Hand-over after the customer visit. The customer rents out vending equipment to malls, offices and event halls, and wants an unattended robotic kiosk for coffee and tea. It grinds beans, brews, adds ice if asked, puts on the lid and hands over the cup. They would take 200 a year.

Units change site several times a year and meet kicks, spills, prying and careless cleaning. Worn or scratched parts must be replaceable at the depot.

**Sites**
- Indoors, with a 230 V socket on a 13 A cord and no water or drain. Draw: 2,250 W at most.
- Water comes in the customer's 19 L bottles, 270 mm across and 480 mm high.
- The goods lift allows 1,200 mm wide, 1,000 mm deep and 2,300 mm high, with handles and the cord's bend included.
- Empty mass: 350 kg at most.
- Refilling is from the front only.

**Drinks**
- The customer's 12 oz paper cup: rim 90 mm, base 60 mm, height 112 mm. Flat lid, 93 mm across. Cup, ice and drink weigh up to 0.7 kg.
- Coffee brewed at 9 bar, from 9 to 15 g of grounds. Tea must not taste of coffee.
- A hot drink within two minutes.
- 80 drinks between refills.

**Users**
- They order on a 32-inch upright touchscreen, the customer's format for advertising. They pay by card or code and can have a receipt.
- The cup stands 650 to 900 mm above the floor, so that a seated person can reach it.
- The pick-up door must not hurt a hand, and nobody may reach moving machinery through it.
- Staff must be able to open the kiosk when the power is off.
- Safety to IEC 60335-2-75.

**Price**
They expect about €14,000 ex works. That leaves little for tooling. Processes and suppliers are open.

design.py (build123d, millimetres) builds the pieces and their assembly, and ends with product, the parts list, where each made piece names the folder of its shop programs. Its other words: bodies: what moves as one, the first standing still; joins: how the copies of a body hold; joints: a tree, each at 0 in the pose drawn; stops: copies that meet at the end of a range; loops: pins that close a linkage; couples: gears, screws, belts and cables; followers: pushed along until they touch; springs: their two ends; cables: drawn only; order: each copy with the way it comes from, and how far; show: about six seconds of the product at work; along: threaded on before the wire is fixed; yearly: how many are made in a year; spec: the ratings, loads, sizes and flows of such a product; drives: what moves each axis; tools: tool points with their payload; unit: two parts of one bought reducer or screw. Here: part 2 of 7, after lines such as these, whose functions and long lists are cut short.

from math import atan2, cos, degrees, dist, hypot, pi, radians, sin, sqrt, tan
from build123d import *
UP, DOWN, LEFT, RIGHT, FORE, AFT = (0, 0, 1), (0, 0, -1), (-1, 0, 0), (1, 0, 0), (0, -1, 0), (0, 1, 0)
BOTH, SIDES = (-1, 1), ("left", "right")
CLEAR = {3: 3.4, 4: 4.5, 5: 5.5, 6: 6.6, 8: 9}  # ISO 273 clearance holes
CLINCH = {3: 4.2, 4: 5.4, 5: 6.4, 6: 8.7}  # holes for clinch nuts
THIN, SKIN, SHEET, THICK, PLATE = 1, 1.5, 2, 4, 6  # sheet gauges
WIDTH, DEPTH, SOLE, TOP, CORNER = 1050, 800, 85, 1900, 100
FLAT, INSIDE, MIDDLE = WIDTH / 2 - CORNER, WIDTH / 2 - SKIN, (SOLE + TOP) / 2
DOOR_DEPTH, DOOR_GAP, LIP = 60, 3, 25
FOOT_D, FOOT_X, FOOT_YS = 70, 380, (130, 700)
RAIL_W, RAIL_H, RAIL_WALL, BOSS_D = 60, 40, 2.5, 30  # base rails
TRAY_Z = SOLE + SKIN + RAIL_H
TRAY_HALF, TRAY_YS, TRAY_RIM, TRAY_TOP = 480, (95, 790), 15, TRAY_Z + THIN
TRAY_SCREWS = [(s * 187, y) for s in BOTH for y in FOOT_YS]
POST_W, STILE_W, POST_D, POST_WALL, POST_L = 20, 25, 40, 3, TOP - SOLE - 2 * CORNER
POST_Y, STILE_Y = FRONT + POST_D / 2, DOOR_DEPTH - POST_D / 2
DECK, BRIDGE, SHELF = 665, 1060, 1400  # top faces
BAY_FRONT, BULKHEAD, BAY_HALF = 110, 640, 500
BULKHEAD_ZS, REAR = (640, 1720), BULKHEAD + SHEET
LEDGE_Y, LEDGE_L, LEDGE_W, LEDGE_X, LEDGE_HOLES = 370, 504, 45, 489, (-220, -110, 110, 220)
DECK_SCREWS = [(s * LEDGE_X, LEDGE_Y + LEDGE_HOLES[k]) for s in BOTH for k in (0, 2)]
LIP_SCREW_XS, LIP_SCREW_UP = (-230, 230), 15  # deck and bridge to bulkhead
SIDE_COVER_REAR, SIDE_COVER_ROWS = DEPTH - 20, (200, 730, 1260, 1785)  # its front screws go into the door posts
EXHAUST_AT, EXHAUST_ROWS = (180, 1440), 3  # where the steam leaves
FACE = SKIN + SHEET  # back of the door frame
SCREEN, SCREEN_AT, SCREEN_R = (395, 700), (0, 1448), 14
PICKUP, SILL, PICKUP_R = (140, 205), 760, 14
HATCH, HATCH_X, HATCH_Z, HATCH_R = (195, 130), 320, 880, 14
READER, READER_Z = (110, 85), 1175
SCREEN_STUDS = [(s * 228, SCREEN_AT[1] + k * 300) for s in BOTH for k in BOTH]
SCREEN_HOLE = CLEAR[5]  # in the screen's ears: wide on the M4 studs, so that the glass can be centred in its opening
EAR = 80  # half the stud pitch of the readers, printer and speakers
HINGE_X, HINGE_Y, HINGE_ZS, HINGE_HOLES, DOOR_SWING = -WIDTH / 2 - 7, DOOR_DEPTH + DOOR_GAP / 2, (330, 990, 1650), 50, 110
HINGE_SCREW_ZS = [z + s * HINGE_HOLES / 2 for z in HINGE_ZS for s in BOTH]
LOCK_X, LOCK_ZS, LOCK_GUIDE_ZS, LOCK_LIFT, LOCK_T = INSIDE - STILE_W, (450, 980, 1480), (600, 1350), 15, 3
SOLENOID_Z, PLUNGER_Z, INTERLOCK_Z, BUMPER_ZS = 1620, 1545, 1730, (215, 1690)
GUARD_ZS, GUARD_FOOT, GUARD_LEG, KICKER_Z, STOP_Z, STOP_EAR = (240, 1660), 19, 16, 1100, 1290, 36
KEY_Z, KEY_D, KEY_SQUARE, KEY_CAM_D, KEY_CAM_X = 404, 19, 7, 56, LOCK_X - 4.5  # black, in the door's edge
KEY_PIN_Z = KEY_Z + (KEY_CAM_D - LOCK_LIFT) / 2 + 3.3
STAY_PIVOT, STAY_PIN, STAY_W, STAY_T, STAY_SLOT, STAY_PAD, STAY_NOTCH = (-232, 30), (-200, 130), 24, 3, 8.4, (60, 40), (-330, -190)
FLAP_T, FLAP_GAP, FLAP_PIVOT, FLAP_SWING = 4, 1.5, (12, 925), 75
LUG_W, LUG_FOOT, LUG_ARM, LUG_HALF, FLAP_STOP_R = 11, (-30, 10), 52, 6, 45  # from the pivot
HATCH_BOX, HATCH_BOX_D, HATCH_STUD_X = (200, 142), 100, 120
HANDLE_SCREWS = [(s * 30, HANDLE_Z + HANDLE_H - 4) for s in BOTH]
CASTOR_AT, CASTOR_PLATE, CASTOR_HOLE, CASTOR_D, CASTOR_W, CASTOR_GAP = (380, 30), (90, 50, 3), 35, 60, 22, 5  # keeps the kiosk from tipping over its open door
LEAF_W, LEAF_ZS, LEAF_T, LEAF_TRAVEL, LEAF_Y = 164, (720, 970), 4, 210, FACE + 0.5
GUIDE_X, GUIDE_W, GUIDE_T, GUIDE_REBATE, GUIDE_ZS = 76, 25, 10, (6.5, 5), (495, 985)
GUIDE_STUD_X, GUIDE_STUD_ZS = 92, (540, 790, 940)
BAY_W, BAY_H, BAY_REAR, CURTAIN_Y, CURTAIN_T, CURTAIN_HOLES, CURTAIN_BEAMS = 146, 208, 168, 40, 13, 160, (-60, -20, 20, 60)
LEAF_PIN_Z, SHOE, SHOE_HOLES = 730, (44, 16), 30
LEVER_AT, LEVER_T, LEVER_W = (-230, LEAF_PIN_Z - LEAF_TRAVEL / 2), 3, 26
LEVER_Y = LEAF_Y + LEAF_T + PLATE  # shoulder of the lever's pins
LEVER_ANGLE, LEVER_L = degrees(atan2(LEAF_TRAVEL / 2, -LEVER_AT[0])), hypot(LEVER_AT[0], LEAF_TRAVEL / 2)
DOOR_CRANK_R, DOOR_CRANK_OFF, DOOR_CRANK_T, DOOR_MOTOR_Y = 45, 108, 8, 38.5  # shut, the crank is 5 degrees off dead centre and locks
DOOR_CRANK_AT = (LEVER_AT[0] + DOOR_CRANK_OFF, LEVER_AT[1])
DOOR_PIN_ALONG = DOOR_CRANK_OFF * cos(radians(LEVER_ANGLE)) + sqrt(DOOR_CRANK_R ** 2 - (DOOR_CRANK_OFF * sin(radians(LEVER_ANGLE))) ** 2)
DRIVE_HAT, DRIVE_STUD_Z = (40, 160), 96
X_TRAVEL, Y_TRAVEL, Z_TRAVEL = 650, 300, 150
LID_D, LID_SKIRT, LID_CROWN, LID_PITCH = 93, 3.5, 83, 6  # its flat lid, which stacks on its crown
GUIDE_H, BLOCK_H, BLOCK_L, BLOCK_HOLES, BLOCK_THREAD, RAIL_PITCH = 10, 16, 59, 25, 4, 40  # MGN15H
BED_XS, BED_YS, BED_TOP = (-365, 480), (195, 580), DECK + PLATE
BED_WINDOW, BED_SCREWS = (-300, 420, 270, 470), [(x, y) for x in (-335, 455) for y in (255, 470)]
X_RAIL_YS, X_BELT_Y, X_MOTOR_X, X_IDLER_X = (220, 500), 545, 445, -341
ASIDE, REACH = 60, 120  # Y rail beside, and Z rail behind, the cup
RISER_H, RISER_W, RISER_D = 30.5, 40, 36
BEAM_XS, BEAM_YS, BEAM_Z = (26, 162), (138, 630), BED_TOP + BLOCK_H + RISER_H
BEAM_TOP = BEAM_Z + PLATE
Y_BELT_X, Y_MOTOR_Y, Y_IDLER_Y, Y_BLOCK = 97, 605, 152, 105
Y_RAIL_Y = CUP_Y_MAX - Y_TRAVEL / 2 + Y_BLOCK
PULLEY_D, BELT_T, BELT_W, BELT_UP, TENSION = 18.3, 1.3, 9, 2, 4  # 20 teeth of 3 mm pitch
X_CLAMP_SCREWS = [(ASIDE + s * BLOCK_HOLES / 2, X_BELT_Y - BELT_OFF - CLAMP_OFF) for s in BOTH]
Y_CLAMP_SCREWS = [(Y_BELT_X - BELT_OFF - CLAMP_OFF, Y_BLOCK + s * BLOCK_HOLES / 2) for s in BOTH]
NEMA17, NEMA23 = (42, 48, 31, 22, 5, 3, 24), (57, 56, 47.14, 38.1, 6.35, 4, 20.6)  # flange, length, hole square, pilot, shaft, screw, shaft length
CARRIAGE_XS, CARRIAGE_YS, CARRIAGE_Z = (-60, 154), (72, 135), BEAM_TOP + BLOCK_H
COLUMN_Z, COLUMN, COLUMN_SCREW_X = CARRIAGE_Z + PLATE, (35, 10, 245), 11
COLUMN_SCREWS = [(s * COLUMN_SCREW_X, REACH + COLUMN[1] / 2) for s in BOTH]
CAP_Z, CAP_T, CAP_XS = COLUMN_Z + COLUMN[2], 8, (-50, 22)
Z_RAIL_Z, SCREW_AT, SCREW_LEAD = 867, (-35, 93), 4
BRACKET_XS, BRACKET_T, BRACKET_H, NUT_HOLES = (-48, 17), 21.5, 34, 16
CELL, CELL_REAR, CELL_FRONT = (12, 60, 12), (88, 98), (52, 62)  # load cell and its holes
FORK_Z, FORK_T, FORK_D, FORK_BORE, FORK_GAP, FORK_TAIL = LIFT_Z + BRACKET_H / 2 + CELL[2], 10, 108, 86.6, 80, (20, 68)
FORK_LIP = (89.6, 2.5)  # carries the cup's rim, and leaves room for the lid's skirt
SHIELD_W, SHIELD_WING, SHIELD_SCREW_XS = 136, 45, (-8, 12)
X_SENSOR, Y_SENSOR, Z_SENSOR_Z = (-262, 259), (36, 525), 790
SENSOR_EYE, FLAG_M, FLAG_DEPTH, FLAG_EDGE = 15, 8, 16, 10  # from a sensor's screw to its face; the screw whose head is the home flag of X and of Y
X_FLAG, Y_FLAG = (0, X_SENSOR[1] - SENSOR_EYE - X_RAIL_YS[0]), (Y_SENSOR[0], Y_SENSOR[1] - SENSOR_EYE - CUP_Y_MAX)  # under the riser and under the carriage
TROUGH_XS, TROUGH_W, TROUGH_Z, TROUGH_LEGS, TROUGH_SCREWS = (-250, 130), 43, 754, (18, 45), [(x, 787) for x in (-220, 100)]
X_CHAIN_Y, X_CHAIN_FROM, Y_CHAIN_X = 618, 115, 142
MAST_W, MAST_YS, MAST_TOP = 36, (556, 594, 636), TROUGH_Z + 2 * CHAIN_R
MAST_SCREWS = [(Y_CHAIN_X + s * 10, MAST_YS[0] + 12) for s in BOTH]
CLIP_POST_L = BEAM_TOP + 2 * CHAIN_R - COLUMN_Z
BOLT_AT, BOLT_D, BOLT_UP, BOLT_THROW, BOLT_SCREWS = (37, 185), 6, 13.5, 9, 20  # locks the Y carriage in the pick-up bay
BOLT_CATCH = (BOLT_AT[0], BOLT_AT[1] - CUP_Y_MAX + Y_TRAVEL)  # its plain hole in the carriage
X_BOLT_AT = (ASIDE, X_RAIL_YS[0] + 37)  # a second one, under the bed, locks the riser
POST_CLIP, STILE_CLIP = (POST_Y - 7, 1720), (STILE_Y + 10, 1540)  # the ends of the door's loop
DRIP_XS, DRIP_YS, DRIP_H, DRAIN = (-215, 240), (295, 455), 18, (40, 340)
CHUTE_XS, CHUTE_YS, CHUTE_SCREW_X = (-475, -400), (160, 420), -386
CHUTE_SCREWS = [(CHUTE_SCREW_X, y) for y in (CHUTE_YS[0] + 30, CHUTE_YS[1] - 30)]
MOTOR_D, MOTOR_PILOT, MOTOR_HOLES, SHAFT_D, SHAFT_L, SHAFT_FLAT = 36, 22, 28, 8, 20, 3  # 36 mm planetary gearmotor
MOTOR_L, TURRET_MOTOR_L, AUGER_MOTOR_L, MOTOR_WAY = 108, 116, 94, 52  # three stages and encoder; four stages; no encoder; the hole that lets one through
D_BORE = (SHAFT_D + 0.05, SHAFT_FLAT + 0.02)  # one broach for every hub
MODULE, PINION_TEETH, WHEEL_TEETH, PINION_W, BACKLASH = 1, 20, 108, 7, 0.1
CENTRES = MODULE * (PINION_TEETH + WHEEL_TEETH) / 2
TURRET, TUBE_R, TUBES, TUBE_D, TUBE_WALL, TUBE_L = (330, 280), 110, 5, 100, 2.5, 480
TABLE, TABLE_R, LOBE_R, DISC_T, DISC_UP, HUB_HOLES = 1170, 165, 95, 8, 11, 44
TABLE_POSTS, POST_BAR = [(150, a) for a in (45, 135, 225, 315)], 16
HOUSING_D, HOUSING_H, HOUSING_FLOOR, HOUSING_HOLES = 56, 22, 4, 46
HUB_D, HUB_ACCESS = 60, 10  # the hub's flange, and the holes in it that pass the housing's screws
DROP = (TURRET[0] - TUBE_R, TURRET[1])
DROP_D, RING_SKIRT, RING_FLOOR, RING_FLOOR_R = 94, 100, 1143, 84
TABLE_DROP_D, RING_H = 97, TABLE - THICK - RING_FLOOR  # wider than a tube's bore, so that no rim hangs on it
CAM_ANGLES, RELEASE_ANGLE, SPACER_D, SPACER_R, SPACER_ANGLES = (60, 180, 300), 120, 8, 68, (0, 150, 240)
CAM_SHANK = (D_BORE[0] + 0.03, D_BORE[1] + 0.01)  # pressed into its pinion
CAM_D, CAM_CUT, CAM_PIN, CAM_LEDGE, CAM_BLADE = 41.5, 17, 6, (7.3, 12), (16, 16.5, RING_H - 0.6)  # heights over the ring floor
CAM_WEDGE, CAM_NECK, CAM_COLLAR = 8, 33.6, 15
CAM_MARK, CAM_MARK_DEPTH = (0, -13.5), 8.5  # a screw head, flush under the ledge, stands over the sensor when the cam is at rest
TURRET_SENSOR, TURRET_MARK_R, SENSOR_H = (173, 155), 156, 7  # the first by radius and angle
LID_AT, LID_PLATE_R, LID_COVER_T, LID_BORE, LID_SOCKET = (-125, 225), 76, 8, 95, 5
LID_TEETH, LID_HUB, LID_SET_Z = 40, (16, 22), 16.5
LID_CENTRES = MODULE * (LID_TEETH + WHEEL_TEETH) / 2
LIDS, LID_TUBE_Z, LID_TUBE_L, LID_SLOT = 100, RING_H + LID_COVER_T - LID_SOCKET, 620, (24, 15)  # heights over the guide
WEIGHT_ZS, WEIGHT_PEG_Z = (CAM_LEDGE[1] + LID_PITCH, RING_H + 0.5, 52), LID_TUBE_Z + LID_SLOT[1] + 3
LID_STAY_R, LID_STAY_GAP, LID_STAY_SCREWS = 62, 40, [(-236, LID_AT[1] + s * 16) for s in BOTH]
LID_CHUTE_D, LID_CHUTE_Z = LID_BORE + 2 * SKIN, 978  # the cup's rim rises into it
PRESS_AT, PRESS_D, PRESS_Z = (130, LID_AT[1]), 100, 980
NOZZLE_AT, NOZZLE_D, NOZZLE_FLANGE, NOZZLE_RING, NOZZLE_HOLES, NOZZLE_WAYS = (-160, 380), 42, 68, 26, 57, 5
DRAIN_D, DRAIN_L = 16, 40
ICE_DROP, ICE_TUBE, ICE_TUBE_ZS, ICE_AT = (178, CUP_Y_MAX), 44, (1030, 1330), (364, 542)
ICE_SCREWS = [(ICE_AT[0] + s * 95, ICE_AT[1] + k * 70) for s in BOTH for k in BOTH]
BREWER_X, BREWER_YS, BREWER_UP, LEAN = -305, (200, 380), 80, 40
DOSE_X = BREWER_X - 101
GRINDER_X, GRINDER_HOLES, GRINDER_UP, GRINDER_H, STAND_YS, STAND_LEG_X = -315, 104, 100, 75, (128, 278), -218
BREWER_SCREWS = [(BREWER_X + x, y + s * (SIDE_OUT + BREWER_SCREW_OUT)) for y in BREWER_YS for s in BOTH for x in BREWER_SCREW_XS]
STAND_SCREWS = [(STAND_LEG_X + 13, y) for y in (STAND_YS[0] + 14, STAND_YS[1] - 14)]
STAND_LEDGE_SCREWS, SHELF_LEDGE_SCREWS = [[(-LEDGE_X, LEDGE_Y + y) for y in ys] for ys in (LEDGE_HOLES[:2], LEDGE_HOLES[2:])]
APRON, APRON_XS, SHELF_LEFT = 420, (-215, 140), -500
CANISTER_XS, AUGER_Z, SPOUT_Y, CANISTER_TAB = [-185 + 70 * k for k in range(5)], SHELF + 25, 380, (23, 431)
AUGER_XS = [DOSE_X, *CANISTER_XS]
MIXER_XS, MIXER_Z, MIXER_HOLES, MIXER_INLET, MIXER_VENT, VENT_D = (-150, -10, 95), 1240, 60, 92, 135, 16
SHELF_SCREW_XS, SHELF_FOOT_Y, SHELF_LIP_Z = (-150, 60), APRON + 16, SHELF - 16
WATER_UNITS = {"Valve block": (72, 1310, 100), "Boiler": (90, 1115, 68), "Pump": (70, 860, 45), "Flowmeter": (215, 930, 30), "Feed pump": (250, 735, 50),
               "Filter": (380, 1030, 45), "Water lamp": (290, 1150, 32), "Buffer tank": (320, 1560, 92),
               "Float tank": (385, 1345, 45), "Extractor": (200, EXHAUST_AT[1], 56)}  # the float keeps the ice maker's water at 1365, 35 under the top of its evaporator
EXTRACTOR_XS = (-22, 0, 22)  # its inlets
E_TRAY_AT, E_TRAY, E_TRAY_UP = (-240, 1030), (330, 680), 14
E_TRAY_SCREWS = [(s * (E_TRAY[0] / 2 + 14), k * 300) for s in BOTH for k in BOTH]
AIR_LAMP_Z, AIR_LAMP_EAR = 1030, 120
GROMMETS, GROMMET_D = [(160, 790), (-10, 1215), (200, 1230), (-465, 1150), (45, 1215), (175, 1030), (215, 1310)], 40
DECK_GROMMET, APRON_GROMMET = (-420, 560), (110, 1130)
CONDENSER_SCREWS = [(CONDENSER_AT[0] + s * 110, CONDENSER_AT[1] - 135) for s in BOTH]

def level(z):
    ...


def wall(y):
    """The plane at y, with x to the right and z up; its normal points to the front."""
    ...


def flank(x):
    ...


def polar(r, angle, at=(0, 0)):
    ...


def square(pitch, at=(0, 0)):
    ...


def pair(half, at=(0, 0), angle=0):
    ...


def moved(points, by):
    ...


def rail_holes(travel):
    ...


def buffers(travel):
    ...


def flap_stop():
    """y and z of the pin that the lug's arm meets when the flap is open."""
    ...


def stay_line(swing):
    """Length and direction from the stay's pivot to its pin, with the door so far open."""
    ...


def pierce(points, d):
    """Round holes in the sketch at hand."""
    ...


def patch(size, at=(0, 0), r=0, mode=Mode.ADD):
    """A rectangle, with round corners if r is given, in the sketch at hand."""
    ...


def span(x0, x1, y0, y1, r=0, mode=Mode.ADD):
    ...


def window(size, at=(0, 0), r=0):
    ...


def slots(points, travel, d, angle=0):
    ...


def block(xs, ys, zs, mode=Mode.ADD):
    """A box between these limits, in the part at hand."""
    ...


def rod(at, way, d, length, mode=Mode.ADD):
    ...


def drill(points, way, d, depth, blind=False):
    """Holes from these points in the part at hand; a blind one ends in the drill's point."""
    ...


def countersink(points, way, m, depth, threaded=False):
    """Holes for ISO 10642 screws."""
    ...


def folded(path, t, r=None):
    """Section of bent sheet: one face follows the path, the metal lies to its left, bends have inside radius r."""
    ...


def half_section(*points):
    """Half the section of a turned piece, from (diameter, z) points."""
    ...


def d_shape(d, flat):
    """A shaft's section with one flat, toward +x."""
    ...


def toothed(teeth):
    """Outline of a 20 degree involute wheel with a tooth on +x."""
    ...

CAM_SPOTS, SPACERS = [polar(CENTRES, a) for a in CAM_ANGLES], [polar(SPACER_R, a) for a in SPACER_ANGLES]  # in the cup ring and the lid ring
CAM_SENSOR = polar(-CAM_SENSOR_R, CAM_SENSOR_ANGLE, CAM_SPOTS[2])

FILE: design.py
def make_leaf():
    with BuildPart() as part:
        with BuildSketch(wall(0)):
            span(-LEAF_W / 2, LEAF_W / 2, *LEAF_ZS, r=3)
        extrude(amount=-LEAF_T)
        for d, depth in ((CLEAR[3], LEAF_T), (6.5, LEAF_T / 2)):
            drill([(x, 0, z) for x, z in pair(SHOE_HOLES / 2, (0, LEAF_PIN_Z))], AFT, d, depth)
    return part.part


def make_screen():
    """Open-frame monitor; its origin is on the door frame's back."""
    with BuildPart() as part:
        with BuildSketch(wall(0)):
            patch((SCREEN[0] - 1, SCREEN[1] - 1), r=SCREEN_R)
        extrude(amount=FACE)
        block((-215, 215), (0, 45), (-367, 367))
        for x, z in moved(SCREEN_STUDS, (0, -SCREEN_AT[1])):
            block((x - 14, x + 14), (0, 2), (z - 15, z + 15))
            drill([(x, 0, z)], AFT, SCREEN_HOLE, 2)
        drill([(x, 45, z) for x, z in square(100)], FORE, 4, 10)  # VESA 100
    return part.part


def eared(half, height=24, m=4):
    """The 2 mm mounting strip of a bought unit, on the plane y = 0."""
    block((-half - 8, half + 8), (0, 2), (-height / 2, height / 2))
    drill([(s * half, 0, 0) for s in BOTH], AFT, CLEAR[m], 2)


def make_code_reader():
    with BuildPart() as part:
        with BuildSketch(wall(0)):
            patch((READER[0] - 1, READER[1] - 1), r=6)
        extrude(amount=FACE)
        block((-62, 62), (0, 62), (-50, 50))
        eared(EAR)
        with BuildSketch(wall(-FACE)):
            patch((READER[0] - 9, READER[1] - 9), r=4)
        extrude(amount=-35, taper=20, mode=Mode.SUBTRACT)
    return part.part


def upright(width, holes, clips=(), front=(), across=()):
    """A door post or stile of rectangular tube: (height, thread) holes in its left wall and its front, (y, height) holes for cable clips or a side cover in its right, (height, diameter) right across."""
    with BuildPart() as part:
        with BuildSketch():
            patch((width, POST_D), r=POST_WALL + 1)
            window((width - 2 * POST_WALL, POST_D - 2 * POST_WALL), r=1)
        extrude(amount=POST_L / 2, both=True)
        for z, m in holes:
            drill([(-width / 2, 0, z - MIDDLE)], RIGHT, m, POST_WALL)
        for y, z in clips:
            drill([(width / 2, y, z - MIDDLE)], LEFT, 4, POST_WALL)
        for z, m in front:
            drill([(0, -POST_D / 2, z - MIDDLE)], AFT, m, POST_WALL)
        for z, d in across:
            drill([(-width / 2, 0, z - MIDDLE)], RIGHT, d, width)
    return part.part


HINGE_TAPS = [(z, 5) for z in HINGE_SCREW_ZS]
POST_TAPS = [(z, 5) for z in LOCK_ZS] + [(INTERLOCK_Z + s * 20, 4) for s in BOTH]
STILE_TAPS = [(z, 5) for z in LOCK_GUIDE_ZS] + [(SOLENOID_Z + z, 4) for z in (38, 58)]


def make_hinge_post():
    return upright(POST_W, HINGE_TAPS + [(z, 4) for z in SIDE_COVER_ROWS], moved([POST_CLIP], (-POST_Y, 0)))


def make_lock_post():
    return upright(POST_W, POST_TAPS + [(STOP_Z + s * STOP_EAR, 4) for s in BOTH], [(0, z) for z in SIDE_COVER_ROWS], front=[(KICKER_Z, 8)])


def make_hinge_stile():
    return upright(STILE_W, HINGE_TAPS, moved([STILE_CLIP], (-STILE_Y, 0)))


def make_lock_stile():
    return upright(STILE_W, STILE_TAPS, across=[(KEY_Z, KEY_D + 0.5)])


def make_lock_bar():
    """Three hooks that drop over the keepers; their noses are ramped, so that the door slams shut. The solenoid lifts them, or the key's cam does."""
    tooth = POST_Y + 3.3
    with BuildPart() as part:
        with BuildSketch(flank(0)):
            span(STILE_Y - 12, STILE_Y + 12, LOCK_ZS[0] - 30, PLUNGER_Z + 10, r=3)
            for z in LOCK_ZS:
                Polygon((STILE_Y, z + 3.5), (tooth, z + 3.5), (tooth, z - 8), (tooth + 3, z - 8), (tooth + 16, z + 5), (tooth + 16, z + 20), (STILE_Y, z + 20), align=None)
            slots([(STILE_Y, z - LOCK_LIFT / 2) for z in LOCK_GUIDE_ZS], LOCK_LIFT - 0.5, 6.5, 90)
            pierce([(STILE_Y, PLUNGER_Z)], 4)
            pierce([(STILE_Y, KEY_PIN_Z)], 5.97)
        extrude(amount=LOCK_T)
    return part.part


def make_lock_guard():
    """An angle on the lock stile. It laps behind the post, so that no blade in the door's gap reaches the hooks."""
    with BuildPart() as part:
        extrude(folded([(0, GUARD_LEG), (0, 0), (GUARD_FOOT, 0)], SKIN), GUARD_ZS[1] - GUARD_ZS[0], dir=UP)
    return part.part


def make_key_cam():
    """An eccentric: half a turn of the key lifts the lock bar by its pin."""
    with BuildPart() as part:
        with BuildSketch():
            with Locations((-LOCK_LIFT / 2, 0)):
                Circle(KEY_CAM_D / 2)
            window((KEY_SQUARE + 0.2, KEY_SQUARE + 0.2))
        extrude(amount=LOCK_T)
    return part.part


def make_stay():
    """The end of its slot stops the open door; a wave washer on the pin brakes it, so that the door stays where it is put."""
    (shut, _), (wide, _) = stay_line(0), stay_line(DOOR_SWING)
    near, far = shut - 3, wide - (STAY_SLOT - 8) / 2
    with BuildPart() as part:
        with BuildSketch():
            SlotCenterPoint((wide / 2, 0), (0, 0), STAY_W)
            pierce([(0, 0)], 8.2)
            slots([((near + far) / 2, 0)], far - near, STAY_SLOT)
        extrude(amount=-STAY_T)
    return part.part


def make_stay_pad():
    with BuildPart() as part:
        with BuildSketch():
            patch(STAY_PAD, r=6)
            pierce([(0, 0)], 6)
        extrude(amount=PLATE)
    return part.part


def make_wheel_pad():
    """Stiffens the door's rim over the castor, and takes its screws."""
    with BuildPart() as part:
        with BuildSketch():
            patch(CASTOR_PLATE[:2], r=6)
            pierce(pair(CASTOR_HOLE), 6)
        extrude(amount=PLATE)
    return part.part


def make_hatch_box():
    half = HATCH_BOX[0] / 2
    with BuildPart() as part:
        extrude(folded([(-HATCH_STUD_X - 12, 0), (-half, 0), (-half, HATCH_BOX_D), (half, HATCH_BOX_D), (half, 0), (HATCH_STUD_X + 12, 0)], SKIN), HATCH_BOX[1] / 2, both=True)
        drill([(s * HATCH_STUD_X, 0, 0) for s in BOTH], AFT, CLEAR[4], SKIN)
        drill([(x, HATCH_BOX_D, z - HATCH_Z) for x, z in HANDLE_SCREWS], AFT, 8, SKIN)  # for the driver
        for (y, z), d in ((FLAP_PIVOT, 6.1), (flap_stop(), 5.1)):
            drill([(x, y - FACE, z - HATCH_Z) for x in (-half - SKIN, half)], RIGHT, d, SKIN)
    return part.part


def make_hatch_floor():
    with BuildPart() as part:
        with BuildSketch():
            span(-HATCH_BOX[0] / 2 - SKIN, HATCH_BOX[0] / 2 + SKIN, 0, HATCH_BOX_D + SKIN, r=3)
        extrude(amount=SKIN)
    return part.part


def make_hatch_lug():
    """Its z lies along the pivot; the foot is cemented to the flap, and the arm meets the stop."""
    back, (low, high) = FLAP_T - FLAP_PIVOT[0], LUG_FOOT
    with BuildPart() as part:
        with BuildSketch() as outline:
            Polygon((back, low), (back + 4, low), (LUG_ARM / 2, -LUG_HALF), (LUG_ARM, -LUG_HALF), (LUG_ARM, LUG_HALF), (high, high), (back, high), align=None)
            fillet(outline.vertices().filter_by_position(Axis.X, LUG_ARM / 2, LUG_ARM / 2), 25)
            fillet(outline.vertices().group_by(Axis.X)[-1], 3)
            pierce([(0, 0)], 6)  # for an M5 insert
        extrude(amount=LUG_W)
    return part.part


# Pick-up door

def bay_wall(s, path):
    """One wall of the pick-up bay, bent to its floor or roof, with an ear for the guide's studs and holes for the light curtain."""
    half, ear = s * BAY_W / 2, FACE + GUIDE_T
    extrude(wall(ear + 5) * folded(path, SKIN), BAY_REAR - ear - 5, dir=AFT)
    extrude(level(8) * folded([(half, ear + 5), (half, ear), (s * (GUIDE_STUD_X + 10), ear)][::s], SKIN), BAY_H - 16, dir=UP)
    drill([(s * GUIDE_STUD_X, ear, z - SILL) for z in GUIDE_STUD_ZS[1:]], AFT, CLEAR[4], SKIN)
    drill([(half, CURTAIN_Y, BAY_H / 2 + z) for z in CURTAIN_BEAMS], (s, 0, 0), 6, SKIN)
    drill([(half, CURTAIN_Y, BAY_H / 2 + k * CURTAIN_HOLES / 2) for k in BOTH], (s, 0, 0), CLINCH[3], SKIN)


def make_bay():
    half = BAY_W / 2
    with BuildPart() as part:
        bay_wall(-1, [(half + SKIN, 0), (-half, 0), (-half, BAY_H)])
        block((5 - half, half - 5), (LEAF_Y + LEAF_T + 1, FACE + GUIDE_T + 5), (-SKIN, 0))
    return part.part


def make_bay_roof():
    half = BAY_W / 2
    with BuildPart() as part:
        bay_wall(1, [(-half - SKIN, BAY_H), (half, BAY_H), (half, 0)])
    return part.part


def make_leaf_guide():
    """The ends of its rebate stop the leaf."""
    half, middle = (LEAF_ZS[1] - LEAF_ZS[0] + LEAF_TRAVEL) / 2, sum(GUIDE_ZS) / 2
    with BuildPart() as part:
        with BuildSketch(wall(0)):
            span(0, GUIDE_W, GUIDE_ZS[0] - middle, GUIDE_ZS[1] - middle, r=2)
            pierce([(GUIDE_STUD_X - GUIDE_X, s * (z - middle)) for s in BOTH for z in GUIDE_STUD_ZS[1:]], CLEAR[4])
        extrude(amount=-GUIDE_T)
        with BuildSketch(wall(0)):
            span(-10, GUIDE_REBATE[0], -half, half, r=3)
        extrude(amount=-GUIDE_REBATE[1], mode=Mode.SUBTRACT)
    return part.part


def make_leaf_shoe():
    with BuildPart() as part:
        with BuildSketch(wall(0)):
            patch(SHOE, r=3)
            pierce([(0, 0)], 5)
            pierce(pair(SHOE_HOLES / 2), 3)
        extrude(amount=-PLATE)
    return part.part


def make_door_lever():
    with BuildPart() as part:
        with BuildSketch(wall(0)):
            SlotCenterPoint((LEVER_L / 2 + 1.5, 0), (0, 0), LEVER_W)
            pierce([(0, 0)], 6.1)
            for near, far in ((DOOR_PIN_ALONG, DOOR_CRANK_OFF + DOOR_CRANK_R), (-LEVER_AT[0], LEVER_L)):
                slots([((near + far) / 2, 0)], far - near + 6, 6.4)
        extrude(amount=-LEVER_T)
    return part.part


def make_lever_boss():
    with BuildPart() as part:
        revolve(half_section((5, 0), (16, 0), (16, LEVER_Y - FACE - 0.5), (15, LEVER_Y - FACE), (5, LEVER_Y - FACE)))
    return part.part


def make_door_crank():
    with BuildPart() as part:
        with BuildSketch():
            SlotCenterPoint((DOOR_CRANK_R / 2, 0), (0, 0), 20)
            add(d_shape(*D_BORE), mode=Mode.SUBTRACT)
            pierce([(DOOR_CRANK_R, 0)], 5.97)
        extrude(amount=DOOR_CRANK_T)
        drill([(-10, 0, DOOR_CRANK_T / 2)], RIGHT, 3, 7)
    return part.part


def make_door_drive_bracket():
    half, web = DRIVE_HAT[1] / 2 - SHEET, DOOR_MOTOR_Y - SHEET - FACE
    with BuildPart() as part:
        extrude(flank(0) * folded([(0, DRIVE_STUD_Z + 12), (0, half), (web, half), (web, -half), (0, -half), (0, -DRIVE_STUD_Z - 12)], SHEET), DRIVE_HAT[0] / 2, both=True)
        drill([(0, 0, s * DRIVE_STUD_Z) for s in BOTH], AFT, CLEAR[4], SHEET)
        drill([(0, web, 0)], AFT, MOTOR_PILOT + 0.2, SHEET)
        drill([(0, web, s * MOTOR_HOLES / 2) for s in BOTH], AFT, 3.2, SHEET)
    return part.part


# Floors and walls inside

def make_base_rail():
    with BuildPart() as part:
        with BuildSketch(flank(0)):
            patch((RAIL_W, RAIL_H), r=5)
            window((RAIL_W - 2 * RAIL_WALL, RAIL_H - 2 * RAIL_WALL), r=5 - RAIL_WALL)
        extrude(amount=FLAT, both=True)
        drill([(s * FOOT_X, 0, RAIL_H / 2) for s in BOTH], DOWN, BOSS_D, RAIL_H)
        drill([(x, 0, RAIL_H / 2) for x, _ in TRAY_SCREWS[::2]], DOWN, 4, RAIL_WALL)
    return part.part


def make_gusset():
    """Carries the side wall round the cabinet's corner to the base rail; it passes under the floor tray's edge."""
    with BuildPart() as part:
        with BuildSketch(wall(0)):
            patch((2 * INSIDE, TOP - SOLE - 2 * SKIN), (0, MIDDLE), CORNER - SKIN)
            span(FLAT - RAIL_W, WIDTH, 0, SOLE + CORNER, mode=Mode.INTERSECT)
            span(0, TRAY_HALF + 5, TRAY_Z - 0.5, TOP, r=4, mode=Mode.SUBTRACT)
        extrude(amount=-PLATE)
    return part.part


def make_foot_boss():
    with BuildPart() as part:
        revolve(half_section((16, 0), (BOSS_D - 1.2, 0), (BOSS_D - 0.2, 0.5), (BOSS_D - 0.2, RAIL_H - 3), (BOSS_D - 6.2, RAIL_H), (16, RAIL_H)))
    return part.part


def pan(xs, ys, high):
    """A tray with a rim at its front and its back, in the part at hand; a strip is welded over each end."""
    extrude(flank(xs[0]) * folded([(ys[0], high), (ys[0], 0), (ys[1], 0), (ys[1], high)], THIN), xs[1] - xs[0], dir=RIGHT)


def pan_end(ys, high):
    with BuildPart() as part:
        with BuildSketch(flank(0)) as outline:
            span(*ys, 0, high)
            fillet(outline.vertices().group_by(Axis.Y)[0], 2 * THIN)
        extrude(amount=THIN)
    return part.part


def make_floor_tray():
    with BuildPart() as part:
        pan((-TRAY_HALF, TRAY_HALF), TRAY_YS, TRAY_RIM)
        drill([(x, y, 0) for x, y in TRAY_SCREWS], UP, CLEAR[4], THIN)
        drill([(x, y, 0) for x, y in CONDENSER_SCREWS], UP, CLINCH[5], THIN)
    return part.part


def make_floor_tray_end():
    return pan_end(TRAY_YS, TRAY_RIM)


def make_ledge():
    with BuildPart() as part:
        extrude(wall(0) * folded([(0, -30), (0, 0), (-LEDGE_W, 0)], SHEET), LEDGE_L / 2, both=True)
        drill([(LEDGE_X - INSIDE, y, 0) for y in LEDGE_HOLES], DOWN, CLINCH[5], SHEET)
    return part.part


def make_bulkhead():
    def holes(points, d):
        drill([(x, 0, z) for x, z in points], AFT, d, SHEET)

    with BuildPart() as part:
        extrude(level(BULKHEAD_ZS[0]) * folded([(-INSIDE, 30), (-INSIDE, 0), (INSIDE, 0), (INSIDE, 30)], SHEET), BULKHEAD_ZS[1] - BULKHEAD_ZS[0], dir=UP)
        holes([(x, DECK + LIP_SCREW_UP) for x in LIP_SCREW_XS], CLINCH[5])
        holes([(x, BRIDGE + LIP_SCREW_UP) for x in LIP_SCREW_XS], CLEAR[5])
        holes([(x, SHELF_LIP_Z) for x in SHELF_SCREW_XS], CLEAR[4])
        holes([(x, AUGER_Z) for x in AUGER_XS], MOTOR_PILOT + 0.2)
        holes([(x, AUGER_Z + s * MOTOR_HOLES / 2) for x in AUGER_XS for s in BOTH], 3.2)
        holes([p for x, z, half in WATER_UNITS.values() for p in pair(half, (x, z))] + moved(E_TRAY_SCREWS, E_TRAY_AT) + pair(AIR_LAMP_EAR, (0, AIR_LAMP_Z)) + TROUGH_SCREWS, CLINCH[4])
        holes([(WATER_UNITS["Extractor"][0] + x, EXHAUST_AT[1]) for x in EXTRACTOR_XS], VENT_D + 2)
        holes(GROMMETS, GROMMET_D)
    return part.part


def tier(lip_holes):
    """Deck or bridge, in the part at hand: its rear lip stands up, its front lip hangs down."""
    extrude(flank(0) * folded([(BULKHEAD - SHEET, LIP), (BULKHEAD - SHEET, 0), (BAY_FRONT, 0), (BAY_FRONT, -LIP)], SHEET), BAY_HALF, both=True)
    drill([(x, BULKHEAD, LIP_SCREW_UP) for x in LIP_SCREW_XS], FORE, lip_holes, SHEET)


def make_deck():
    with BuildPart() as part:
        tier(CLEAR[5])
        drill([(DOOR_CRANK_AT[0], BAY_FRONT, -LIP - 6)], AFT, MOTOR_D + 10, SHEET)  # clears the pick-up door's motor, also while the door is hung
        with BuildSketch():
            span(CHUTE_XS[0] + 3, CHUTE_XS[1] - 3, CHUTE_YS[0] + 3, CHUTE_YS[1] - 3, r=5)
            patch((NEMA23[0] + 2 * TENSION, NEMA23[0] + 16), (X_MOTOR_X, X_BELT_Y), 3)
            patch((32, 24), X_BOLT_AT, 2)
        extrude(amount=-SHEET, mode=Mode.SUBTRACT)
        for points, d in ((DECK_SCREWS, CLEAR[5]), (BED_SCREWS, CLINCH[5]), (CHUTE_SCREWS, CLINCH[4]), ([DRAIN], DRAIN_D + 1), ([DECK_GROMMET], GROMMET_D)):
            drill([(x, y, 0) for x, y in points], DOWN, d, SHEET)
    return part.part


def make_bridge():
    """The plate over the handler that carries every station."""
    with BuildPart() as part:
        tier(CLINCH[5])
        with BuildSketch():
            span(CHUTE_XS[0] + 3, CHUTE_XS[1] - 3, CHUTE_YS[0] + 3, CHUTE_YS[1] - 3, r=5)
        extrude(amount=-SHEET, mode=Mode.SUBTRACT)
        for points, d in ((DECK_SCREWS + [PRESS_AT] + [polar(*post, TURRET) for post in TABLE_POSTS], CLEAR[5]),
                          ([(x, SHELF_FOOT_Y) for x in SHELF_SCREW_XS], CLEAR[4]), (ICE_SCREWS + STAND_SCREWS + BREWER_SCREWS, CLINCH[5]),
                          (moved(SPACERS, LID_AT) + pair(NOZZLE_HOLES / 2, NOZZLE_AT), CLINCH[4]), (moved(CAM_SPOTS + [CAM_SENSOR], LID_AT), CAM_PIN + 2),
                          ([TURRET, polar(CENTRES, RELEASE_ANGLE, DROP)], MOTOR_WAY),
                          ([LID_AT], LID_CHUTE_D + 0.2), ([DROP], RING_SKIRT), ([NOZZLE_AT], NOZZLE_D + 0.4), ([ICE_DROP], ICE_TUBE + 0.2)):
            drill([(x, y, 0) for x, y in points], DOWN, d, SHEET)
    return part.part


def make_shelf():
    """Canister shelf, with the apron that carries the mixers."""
    drop, (x0, x1) = BRIDGE - SHELF, APRON_XS
    with BuildPart() as part:
        extrude(flank(SHELF_LEFT) * folded([(BULKHEAD, -LIP), (BULKHEAD, 0), (APRON, 0), (APRON, drop), (APRON + LIP, drop)], SHEET), x1 - SHELF_LEFT, dir=RIGHT)
        block((SHELF_LEFT, x0), (APRON, APRON + LIP), (drop, -LIP), Mode.SUBTRACT)
        for y in (APRON, BULKHEAD - 3 * SHEET):
            block((SHELF_LEFT, LEDGE_W - INSIDE + 4), (y, y + 3 * SHEET), (drop, 0), Mode.SUBTRACT)  # clears the ledge
        drill([(x, y, 0) for x, y in SHELF_LEDGE_SCREWS], DOWN, CLEAR[5], SHEET)
        drill([(x + CANISTER_TAB[0], CANISTER_TAB[1], 0) for x in AUGER_XS], DOWN, CLINCH[4], SHEET)
        drill([(x, SHELF_FOOT_Y, drop) for x in SHELF_SCREW_XS], UP, CLINCH[4], SHEET)
        drill([(x, BULKHEAD, SHELF_LIP_Z - SHELF) for x in SHELF_SCREW_XS], FORE, CLINCH[4], SHEET)
        for dx, dz, d in ((0, 0, 38), (0, MIXER_INLET, 12), (0, MIXER_VENT, VENT_D + 2), *[(s * MIXER_HOLES / 2, 0, CLINCH[4]) for s in BOTH]):
            drill([(x + dx, APRON, MIXER_Z + dz - SHELF) for x in MIXER_XS], AFT, d, SHEET)
        drill([(APRON_GROMMET[0], APRON, APRON_GROMMET[1] - SHELF)], AFT, GROMMET_D, SHEET)
    return part.part


def make_grinder_stand():
    drop = BRIDGE - SHELF
    with BuildPart() as part:
        extrude(wall(STAND_YS[0]) * folded([(STAND_LEG_X + LIP, drop + SHEET), (STAND_LEG_X, drop + SHEET), (STAND_LEG_X, 0), (SHELF_LEFT, 0)], SHEET), STAND_YS[1] - STAND_YS[0], dir=AFT)
        drill([(x, y, drop) for x, y in STAND_SCREWS], UP, CLEAR[5], SHEET)
        drill([(*LID_AT, drop)], UP, 2 * LID_PLATE_R + 2, SHEET)  # clears the lid dropper
        for points, d in ((STAND_LEDGE_SCREWS, CLEAR[5]), ([(GRINDER_X, BREWER_YS[0])], 82), ([(DOSE_X, BREWER_YS[0])], 30), (pair(GRINDER_HOLES / 2, (GRINDER_X, BREWER_YS[0]), 90) + LID_STAY_SCREWS, CLINCH[4])):
            drill([(x, y, 0) for x, y in points], DOWN, d, SHEET)
    return part.part


def make_drip_tray():
    with BuildPart() as part:
        pan(DRIP_XS, DRIP_YS, DRIP_H)
        drill([(*DRAIN, 0)], UP, DRAIN_D + 0.2, THIN)
    return part.part


def make_drip_tray_end():
    return pan_end(DRIP_YS, DRIP_H)


def tube(d, thick, length):
    with BuildPart() as part:
        with BuildSketch():
            Circle(d / 2)
            pierce([(0, 0)], d - 2 * thick)
        extrude(amount=length)
    return part.part


def make_drain():
    return tube(DRAIN_D, THIN, DRAIN_L)


def make_ice_chute():
    return tube(ICE_TUBE, SKIN, ICE_TUBE_ZS[1] - ICE_TUBE_ZS[0])


def make_lid_chute():
    return tube(LID_CHUTE_D, SKIN, BRIDGE - LID_CHUTE_Z)


def make_chute_half():
    """Two of these make the duct from the brewers to the grounds bin."""
    across, half = (CHUTE_XS[1] - CHUTE_XS[0]) / 2, (CHUTE_YS[1] - CHUTE_YS[0]) / 2
    with BuildPart() as part:
        extrude(level(4) * folded([(0, -half), (across, -half), (across, half), (0, half)], THIN), BRIDGE - DECK - 8, dir=UP)
        extrude(wall(0) * folded([(across - THIN, 4), (across - THIN, 0), (across + 22, 0)], THIN), half - 6, both=True)
        drill([(x - sum(CHUTE_XS) / 2, y - sum(CHUTE_YS) / 2, 0) for x, y in CHUTE_SCREWS], UP, CLEAR[4], THIN)
    return part.part


# Cup handler

def motor_seat(motor, at, angle, travel=TENSION):
    """Pilot and screw slots of a stepper in the sketch at hand; the slots tension the belt."""
    slots([at], travel, motor[3] + 0.3, angle)
    slots(square(motor[2], at), travel, CLEAR[motor[5]], angle)


def make_bed():
    with BuildPart() as part:
        with BuildSketch():
            span(*BED_XS, *BED_YS, r=10)
            span(*BED_WINDOW, r=20, mode=Mode.SUBTRACT)
            pierce(BED_SCREWS, CLEAR[5])
            pierce([(ASIDE + x, y) for x in rail_holes(X_TRAVEL) for y in X_RAIL_YS], 3)
            pierce([(ASIDE + x, y) for x in buffers(X_TRAVEL) for y in X_RAIL_YS] + [X_SENSOR], 4)
            pierce([(X_IDLER_X, X_BELT_Y)], 5)
            pierce([X_BOLT_AT], BOLT_D + 0.2)
            pierce(pair(BOLT_SCREWS / 2, X_BOLT_AT), CLEAR[3])
            motor_seat(NEMA23, (X_MOTOR_X, X_BELT_Y), 0)
        extrude(amount=PLATE)
    return part.part


def riser(reach, more, flag=None):
    with BuildPart() as part:
        with BuildSketch():
            span(-RISER_W / 2, RISER_W / 2, -RISER_D / 2, reach, r=4)
            pierce(square(BLOCK_HOLES) + more, CLEAR[3])
            pierce([(0, 0)], 20)
        extrude(amount=RISER_H)
        if flag:
            drill([(*flag, 0)], UP, FLAG_M, FLAG_DEPTH, "tapped")
            drill([(0, X_BOLT_AT[1] - X_RAIL_YS[0], 0)], UP, BOLT_D + 2, FLAG_DEPTH, True)  # for the X bolt
    return part.part


def make_riser():
    return riser(X_BOLT_AT[1] - X_RAIL_YS[0] + FLAG_EDGE, [], X_FLAG)


def make_drive_riser():
    return riser(X_BELT_Y - X_RAIL_YS[1] - 6, moved(X_CLAMP_SCREWS, (-ASIDE, -X_RAIL_YS[1])))


BEAM_SCREWS = [p for y in X_RAIL_YS for p in square(BLOCK_HOLES, (ASIDE, y))] + X_CLAMP_SCREWS
CARRIAGE_SCREWS = square(BLOCK_HOLES, (ASIDE, Y_BLOCK)) + Y_CLAMP_SCREWS

def make_beam():
    with BuildPart() as part:
        with BuildSketch():
            span(*BEAM_XS, *BEAM_YS, r=8)
            pierce(BEAM_SCREWS + pair(BOLT_SCREWS / 2, BOLT_AT, 90), CLEAR[3])
            pierce([BOLT_AT], BOLT_D + 0.2)
            pierce(MAST_SCREWS + [(Y_CHAIN_X, Y_RAIL_Y)], 4)
            pierce([(ASIDE, Y_RAIL_Y + y) for y in rail_holes(Y_TRAVEL)], 3)
            pierce([(ASIDE, Y_RAIL_Y + y) for y in buffers(Y_TRAVEL)] + [Y_SENSOR], 4)
            pierce([(Y_BELT_X, Y_IDLER_Y)], 5)
            motor_seat(NEMA17, (Y_BELT_X, Y_MOTOR_Y), 90)
        extrude(amount=PLATE)
    return part.part


def make_carriage():
    with BuildPart() as part:
        with BuildSketch():
            span(*CARRIAGE_XS, *CARRIAGE_YS, r=5)
            pierce(CARRIAGE_SCREWS + square(NEMA17[2], SCREW_AT), CLEAR[3])
            pierce(COLUMN_SCREWS, CLEAR[5])
            pierce([Y_FLAG], FLAG_M)
            pierce([SCREW_AT], NEMA17[3] + 0.1)
            pierce([BOLT_CATCH], BOLT_D + 2)
        extrude(amount=PLATE)
        countersink([(Y_CHAIN_X, Y_BLOCK, 0)], UP, 5, PLATE)
        drill([(x, CARRIAGE_YS[0], PLATE / 2) for x in SHIELD_SCREW_XS], AFT, 3, 9, "tapped")
    return part.part


def make_column():
    width, thick, high = COLUMN
    with BuildPart() as part:
        with BuildSketch(wall(0)):
            span(-width / 2, width / 2, 0, high)
            pierce([(0, Z_RAIL_Z - COLUMN_Z + z) for z in rail_holes(Z_TRAVEL)], 3)
            pierce([(0, Z_RAIL_Z - COLUMN_Z + z) for z in buffers(Z_TRAVEL)], 4)
        extrude(amount=-thick)
        for z, way in ((0, UP), (high, DOWN)):
            drill([(s * COLUMN_SCREW_X, thick / 2, z) for s in BOTH], way, 5, 14, "tapped")
        drill([(width / 2, thick / 2, Z_SENSOR_Z - COLUMN_Z)], LEFT, 4, 9, "tapped")
    return part.part


def make_column_cap():
    """The lead screw hangs from the 625 bearing in this cap."""
    with BuildPart() as part:
        with BuildSketch():
            span(*CAP_XS, CARRIAGE_YS[0], CARRIAGE_YS[1] - 2, r=5)
            pierce(COLUMN_SCREWS, CLEAR[5])
            pierce([SCREW_AT], 13)
        extrude(amount=CAP_T)
        drill([(*SCREW_AT, CAP_T)], DOWN, 15.99, 5)
        drill([(x, CARRIAGE_YS[0], CAP_T / 2) for x in SHIELD_SCREW_XS], AFT, 3, 9, "tapped")
    return part.part


def make_lift_bracket():
    back = REACH - BLOCK_H
    with BuildPart() as part:
        with BuildSketch():
            span(*BRACKET_XS, back - BRACKET_T, back, r=1)
            pierce([SCREW_AT], 10.5)
        extrude(amount=BRACKET_H / 2, both=True)
        drill([(x, back, z) for x, z in square(BLOCK_HOLES)], FORE, CLEAR[3], BRACKET_T)
        drill([(x, y, BRACKET_H / 2) for x, y in pair(NUT_HOLES / 2, SCREW_AT) + [(0, y) for y in CELL_REAR]], DOWN, 3, 11, "tapped")
    return part.part


def make_fork():
    """The cup hangs by its rim on the lip, which backs the lid press. Once the cup stands in the bay and the fork has sunk to its stop, the cup leaves through the gap."""
    with BuildPart() as part:
        with BuildSketch() as outline:
            Circle(FORK_D / 2)
            span(-FORK_TAIL[0] / 2, FORK_TAIL[0] / 2, 0, FORK_TAIL[1])
            fillet([v for v in outline.vertices() if v.Y < FORK_TAIL[1] and round(abs(v.X), 3) == FORK_TAIL[0] / 2], 8)
            fillet(outline.vertices().group_by(Axis.Y)[-1], 4)
        extrude(amount=FORK_T)
        rod((0, 0, FORK_T), UP, *FORK_LIP)
        with BuildSketch():
            Circle(FORK_BORE / 2)
            span(-FORK_GAP / 2, FORK_GAP / 2, -FORK_D, 0)
        extrude(amount=FORK_T + FORK_LIP[1], mode=Mode.SUBTRACT)
        countersink([(0, y, FORK_T) for y in CELL_FRONT], DOWN, 3, FORK_T)
    return part.part


def make_shield():
    """Keeps splashes off the lift, and closes the back of the pick-up bay; the bolts hold it there while the leaf is open."""
    half, high, cell_z = SHIELD_W / 2, CAP_Z + CAP_T - CARRIAGE_Z, Z_RAIL_Z + (BRACKET_H + CELL[2]) / 2 - CARRIAGE_Z
    with BuildPart() as part:
        extrude(level(PLATE + 1) * folded([(-half, SHIELD_WING), (-half, 0), (half, 0), (half, SHIELD_WING)], SKIN), high - PLATE - 1, dir=UP)
        block((-25, 25), (0, SKIN), (-2, PLATE + 1))
        with BuildSketch(wall(0)):
            patch((CELL[0] + 4, Z_TRAVEL + CELL[2] + 6), (0, cell_z), 2)
        extrude(amount=-SKIN, mode=Mode.SUBTRACT)
        drill([(x, 0, z) for x in SHIELD_SCREW_XS for z in (PLATE / 2, high - CAP_T / 2)], AFT, CLEAR[3], SKIN)
    return part.part


def make_chain_trough():
    """The lower run of the X chain lies in it, above the beam's way."""
    (lip, back), front = TROUGH_LEGS, -TROUGH_W
    with BuildPart() as part:
        extrude(flank(TROUGH_XS[0]) * folded([(front, lip), (front, -SKIN), (0, -SKIN), (0, back)], SKIN), TROUGH_XS[1] - TROUGH_XS[0], dir=RIGHT)
        drill([(x, 0, z - TROUGH_Z) for x, z in TROUGH_SCREWS], FORE, CLEAR[4], SKIN)
        drill([(X_CHAIN_FROM, X_CHAIN_Y - BULKHEAD, 0)], DOWN, CLINCH[4], SKIN)
    return part.part


def make_chain_mast():
    """Stands on the beam, and reaches over the trough to the moving end of the X chain."""
    (y0, y1, y2), top = MAST_YS, MAST_TOP - BEAM_TOP - SHEET
    with BuildPart() as part:
        extrude(flank(0) * folded([(y0, 0), (y1, 0), (y1, top), (y2, top)], SHEET), MAST_W / 2, both=True)
        drill([(x - Y_CHAIN_X, y, 0) for x, y in MAST_SCREWS], UP, CLEAR[4], SHEET)
        drill([(0, X_CHAIN_Y, top)], UP, CLINCH[4], SHEET)
    return part.part


# Cup turret and release

def make_turret_table():
    drop = (-TUBE_R, 0)
    with BuildPart() as part:
        with BuildSketch():
            Circle(TABLE_R)
            with Locations(drop):
                Circle(LOBE_R)
            pierce([(0, 0)], 33)
            pierce([drop], TABLE_DROP_D)
            pierce([polar(CENTRES, a, drop) for a in CAM_ANGLES], CAM_PIN + 0.25)
            pierce([polar(*TURRET_SENSOR)], 4)
        extrude(amount=-THICK)
        countersink([(x, y, 0) for x, y in TABLE_SCREWS + HOUSING_SCREWS + [polar(SPACER_R, a, drop) for a in SPACER_ANGLES]], DOWN, 4, THICK)
    return part.part


TABLE_SCREWS, HOUSING_SCREWS = [polar(*post) for post in TABLE_POSTS], [polar(HOUSING_HOLES / 2, a) for a in CAM_ANGLES]
HUB_SCREWS = [polar(HUB_HOLES / 2, a) for a in (0, 120, 240)]
TUBE_SPOTS = [polar(TUBE_R, 180 + 360 * k / TUBES) for k in range(TUBES)]
TURRET_MARKS = [polar(TURRET_MARK_R, TURRET_SENSOR[1] + 360 * k / TUBES) for k in range(TUBES)]  # screw heads that the sensor sees, one for each tube


def pillar(length):
    """A round spacer, M5 at its foot and M4 at its head."""
    with BuildPart() as part:
        revolve(half_section((0, 0), (POST_BAR - 1, 0), (POST_BAR, 0.5), (POST_BAR, length - 0.5), (POST_BAR - 1, length), (0, length)))
        drill([(0, 0, 0)], UP, 5, 13, "tapped")
        drill([(0, 0, length)], DOWN, 4, 11, "tapped")
    return part.part


def make_table_post():
    return pillar(TABLE - THICK - BRIDGE)


def make_clip_post():
    return pillar(CLIP_POST_L)


def make_press_post():
    return pillar(BRIDGE - SHEET - PRESS_Z - THICK)


def make_press_plate():
    with BuildPart() as part:
        with BuildSketch():
            Circle(PRESS_D / 2)
        extrude(amount=-THICK)
        countersink([(0, 0, 0)], DOWN, 4, THICK)
    return part.part


def make_turret_housing():
    """Seat of the 6805 bearing above, pilot of the gearmotor below."""
    h = HOUSING_H
    with BuildPart() as part:
        revolve(half_section((MOTOR_PILOT + 0.05, 0), (HOUSING_D, 0), (HOUSING_D, h - 0.5), (HOUSING_D - 1, h), (38, h), (36.99, h - 0.5), (36.99, h - 7), (34.5, h - 7), (34.5, HOUSING_FLOOR), (MOTOR_PILOT + 0.05, HOUSING_FLOOR)))
        drill([(x, y, 0) for x, y in pair(MOTOR_HOLES / 2, angle=90)], UP, 3.2, HOUSING_FLOOR)
        drill([(x, y, h) for x, y in HOUSING_SCREWS], DOWN, 4, 11, "tapped")
    return part.part


def make_turret_hub():
    """Its origin is on the bearing's upper face. It lies on its flange while the bearing is pressed on, with the table between them."""
    top = THICK + DISC_UP
    with BuildPart() as part:
        revolve(half_section((0, -14), (24, -14), (25.01, -13.5), (25.01, 0), (28.5, 0), (28.5, THICK + 1), (HUB_D, THICK + 1), (HUB_D, top), (0, top)))
        extrude(level(-14) * d_shape(*D_BORE), top + 14, mode=Mode.SUBTRACT)
        drill([(x, y, top) for x, y in HUB_SCREWS], DOWN, 4, DISC_UP - 1)
        drill([(x, y, top) for x, y in HOUSING_SCREWS], DOWN, HUB_ACCESS, DISC_UP - 1)
    return part.part


def make_turret_disc():
    with BuildPart() as part:
        with BuildSketch():
            Circle(TABLE_R + 1)
            pierce(TUBE_SPOTS, TUBE_D + 0.3)
            pierce(HUB_SCREWS + TURRET_MARKS, CLEAR[4])
        extrude(amount=DISC_T)
    return part.part


def make_cup_tube():
    return tube(TUBE_D, TUBE_WALL, TUBE_L)


def make_ring_floor():
    motor = polar(CENTRES, RELEASE_ANGLE)
    with BuildPart() as part:
        with BuildSketch():
            Circle(RING_FLOOR_R)
            pierce([(0, 0)], RING_SKIRT + 0.6)
            pierce([polar(CENTRES, a) for a in CAM_ANGLES], CAM_PIN + 0.25)
            pierce([polar(SPACER_R, a) for a in SPACER_ANGLES] + [CAM_SENSOR], 4)
            pierce([motor], MOTOR_PILOT + 0.2)
        extrude(amount=-THICK)
        countersink([(x, y, 0) for x, y in pair(MOTOR_HOLES / 2, motor, RELEASE_ANGLE + 90)], DOWN, 3, THICK)
    return part.part


def make_ring_spacer():
    return tube(SPACER_D, SKIN, RING_H)


def make_ring_gear():
    with BuildPart() as part:
        extrude(toothed(WHEEL_TEETH), PINION_W, dir=UP)
        rod((0, 0, 0), DOWN, RING_SKIRT, THICK - 0.5)
        drill([(0, 0, PINION_W)], DOWN, DROP_D, PINION_W + THICK)
    return part.part


def make_pinion():
    with BuildPart() as part:
        extrude(toothed(PINION_TEETH), PINION_W, dir=UP)
        extrude(d_shape(*D_BORE), PINION_W, mode=Mode.SUBTRACT)
    return part.part


WEDGE_Z = CAM_BLADE[1] + CAM_CUT * tan(radians(CAM_WEDGE))


def cam_section():
    (ledge0, ledge1), (blade0, _, top) = CAM_LEDGE, CAM_BLADE
    return half_section((0, -THICK), (CAM_PIN, -THICK), (CAM_PIN, 0), (CAM_SHANK[0], 0), (CAM_SHANK[0], ledge0), (CAM_D, ledge0), (CAM_D, ledge1), (CAM_NECK, ledge1), (CAM_NECK, blade0),
                        (CAM_D, blade0), (CAM_D, top), (CAM_PIN, top), (CAM_PIN, top + THICK), (0, top + THICK))


def make_cup_cam():
    """The lowest cup or lid sits on the ledge, centred by the neck. As the cam turns, the blade's thin edge wedges in under the next rim, and the ledge's cut lets the lowest fall."""
    (ledge0, ledge1), (blade0, _, blade1) = CAM_LEDGE, CAM_BLADE
    with BuildPart() as part:
        revolve(cam_section())
        block((CAM_SHANK[1], SHAFT_D), (-SHAFT_D, SHAFT_D), (0, ledge0), Mode.SUBTRACT)
        block((CAM_CUT, CAM_D), (-CAM_D, CAM_D), (ledge0, ledge1), Mode.SUBTRACT)
        block((-CAM_D, -CAM_CUT), (-CAM_D, CAM_D), (blade0, blade1), Mode.SUBTRACT)
        with BuildSketch(Plane(Location((0, 0, WEDGE_Z), (0, -CAM_WEDGE, 0)))):
            Circle(CAM_D)
            pierce([(0, 0)], CAM_COLLAR)
        extrude(amount=blade1 - blade0, mode=Mode.SUBTRACT)
        drill([(*CAM_MARK, ledge0)], UP, 4, CAM_MARK_DEPTH, "tapped")
        countersink([(*CAM_MARK, ledge0)], UP, 4, ledge1 - ledge0, threaded=True)
    return part.part


# Lid dropper and nozzles: a second ring of three cams lets go of a lid all round at once, so that it falls flat

def make_lid_guide():
    with BuildPart() as part:
        with BuildSketch():
            Circle(LID_PLATE_R)
            with Locations(CAM_SENSOR):
                Circle(10)
            pierce([(0, 0)], RING_SKIRT + 0.6)
            pierce(CAM_SPOTS, CAM_PIN + 0.25)
            pierce(SPACERS, CLEAR[4])
            pierce([CAM_SENSOR], 4)
        extrude(amount=-THICK)
    return part.part


def make_lid_cover():
    """Carries the motor and the cams' upper pins; the tube stands in its socket."""
    motor = polar(LID_CENTRES, RELEASE_ANGLE)
    with BuildPart() as part:
        with BuildSketch():
            Circle(LID_PLATE_R)
            with Locations(motor):
                Circle(MOTOR_D / 2 + 4)
            pierce([(0, 0)], LID_BORE)
            pierce(CAM_SPOTS, CAM_PIN + 0.25)
            pierce([motor], MOTOR_PILOT + 0.2)
            pierce(pair(MOTOR_HOLES / 2, motor, RELEASE_ANGLE + 90), 3.2)
        extrude(amount=LID_COVER_T)
        drill([(0, 0, LID_COVER_T)], DOWN, TUBE_D + 0.5, LID_SOCKET)
        countersink([(x, y, LID_COVER_T) for x, y in SPACERS], DOWN, 4, LID_COVER_T)
    return part.part


def make_lid_pinion():
    with BuildPart() as part:
        extrude(toothed(LID_TEETH), PINION_W, dir=UP)
        rod((0, 0, 0), UP, *LID_HUB)
        extrude(d_shape(*D_BORE), LID_HUB[1], mode=Mode.SUBTRACT)
        drill([(LID_HUB[0] / 2, 0, LID_SET_Z)], LEFT, 3, 6)
    return part.part


def lid_slot():
    width, low = LID_SLOT
    with BuildSketch(wall(0)) as slot:
        SlotCenterPoint((0, (low + LID_TUBE_L + width) / 2), (0, low + width / 2), width)
    return slot.sketch


def make_lid_tube():
    """A finger in the slot lowers each handful of lids."""
    with BuildPart() as part:
        add(tube(TUBE_D, TUBE_WALL, LID_TUBE_L))
        extrude(lid_slot(), TUBE_D, dir=FORE, mode=Mode.SUBTRACT)
    return part.part


def make_lid_weight():
    """Keeps the stack level down to the last lid; then its peg rests in the tube's slot."""
    low, step, top = WEIGHT_ZS
    with BuildPart() as part:
        revolve(half_section((0, low), (LID_CROWN, low), (LID_CROWN, step), (LID_D - 1, step), (LID_D, step + 0.5), (LID_D, top - 0.5), (LID_D - 1, top), (0, top)))
        drill([(0, -LID_D / 2, WEIGHT_PEG_Z)], AFT, 5.9, 16, True)
    return part.part
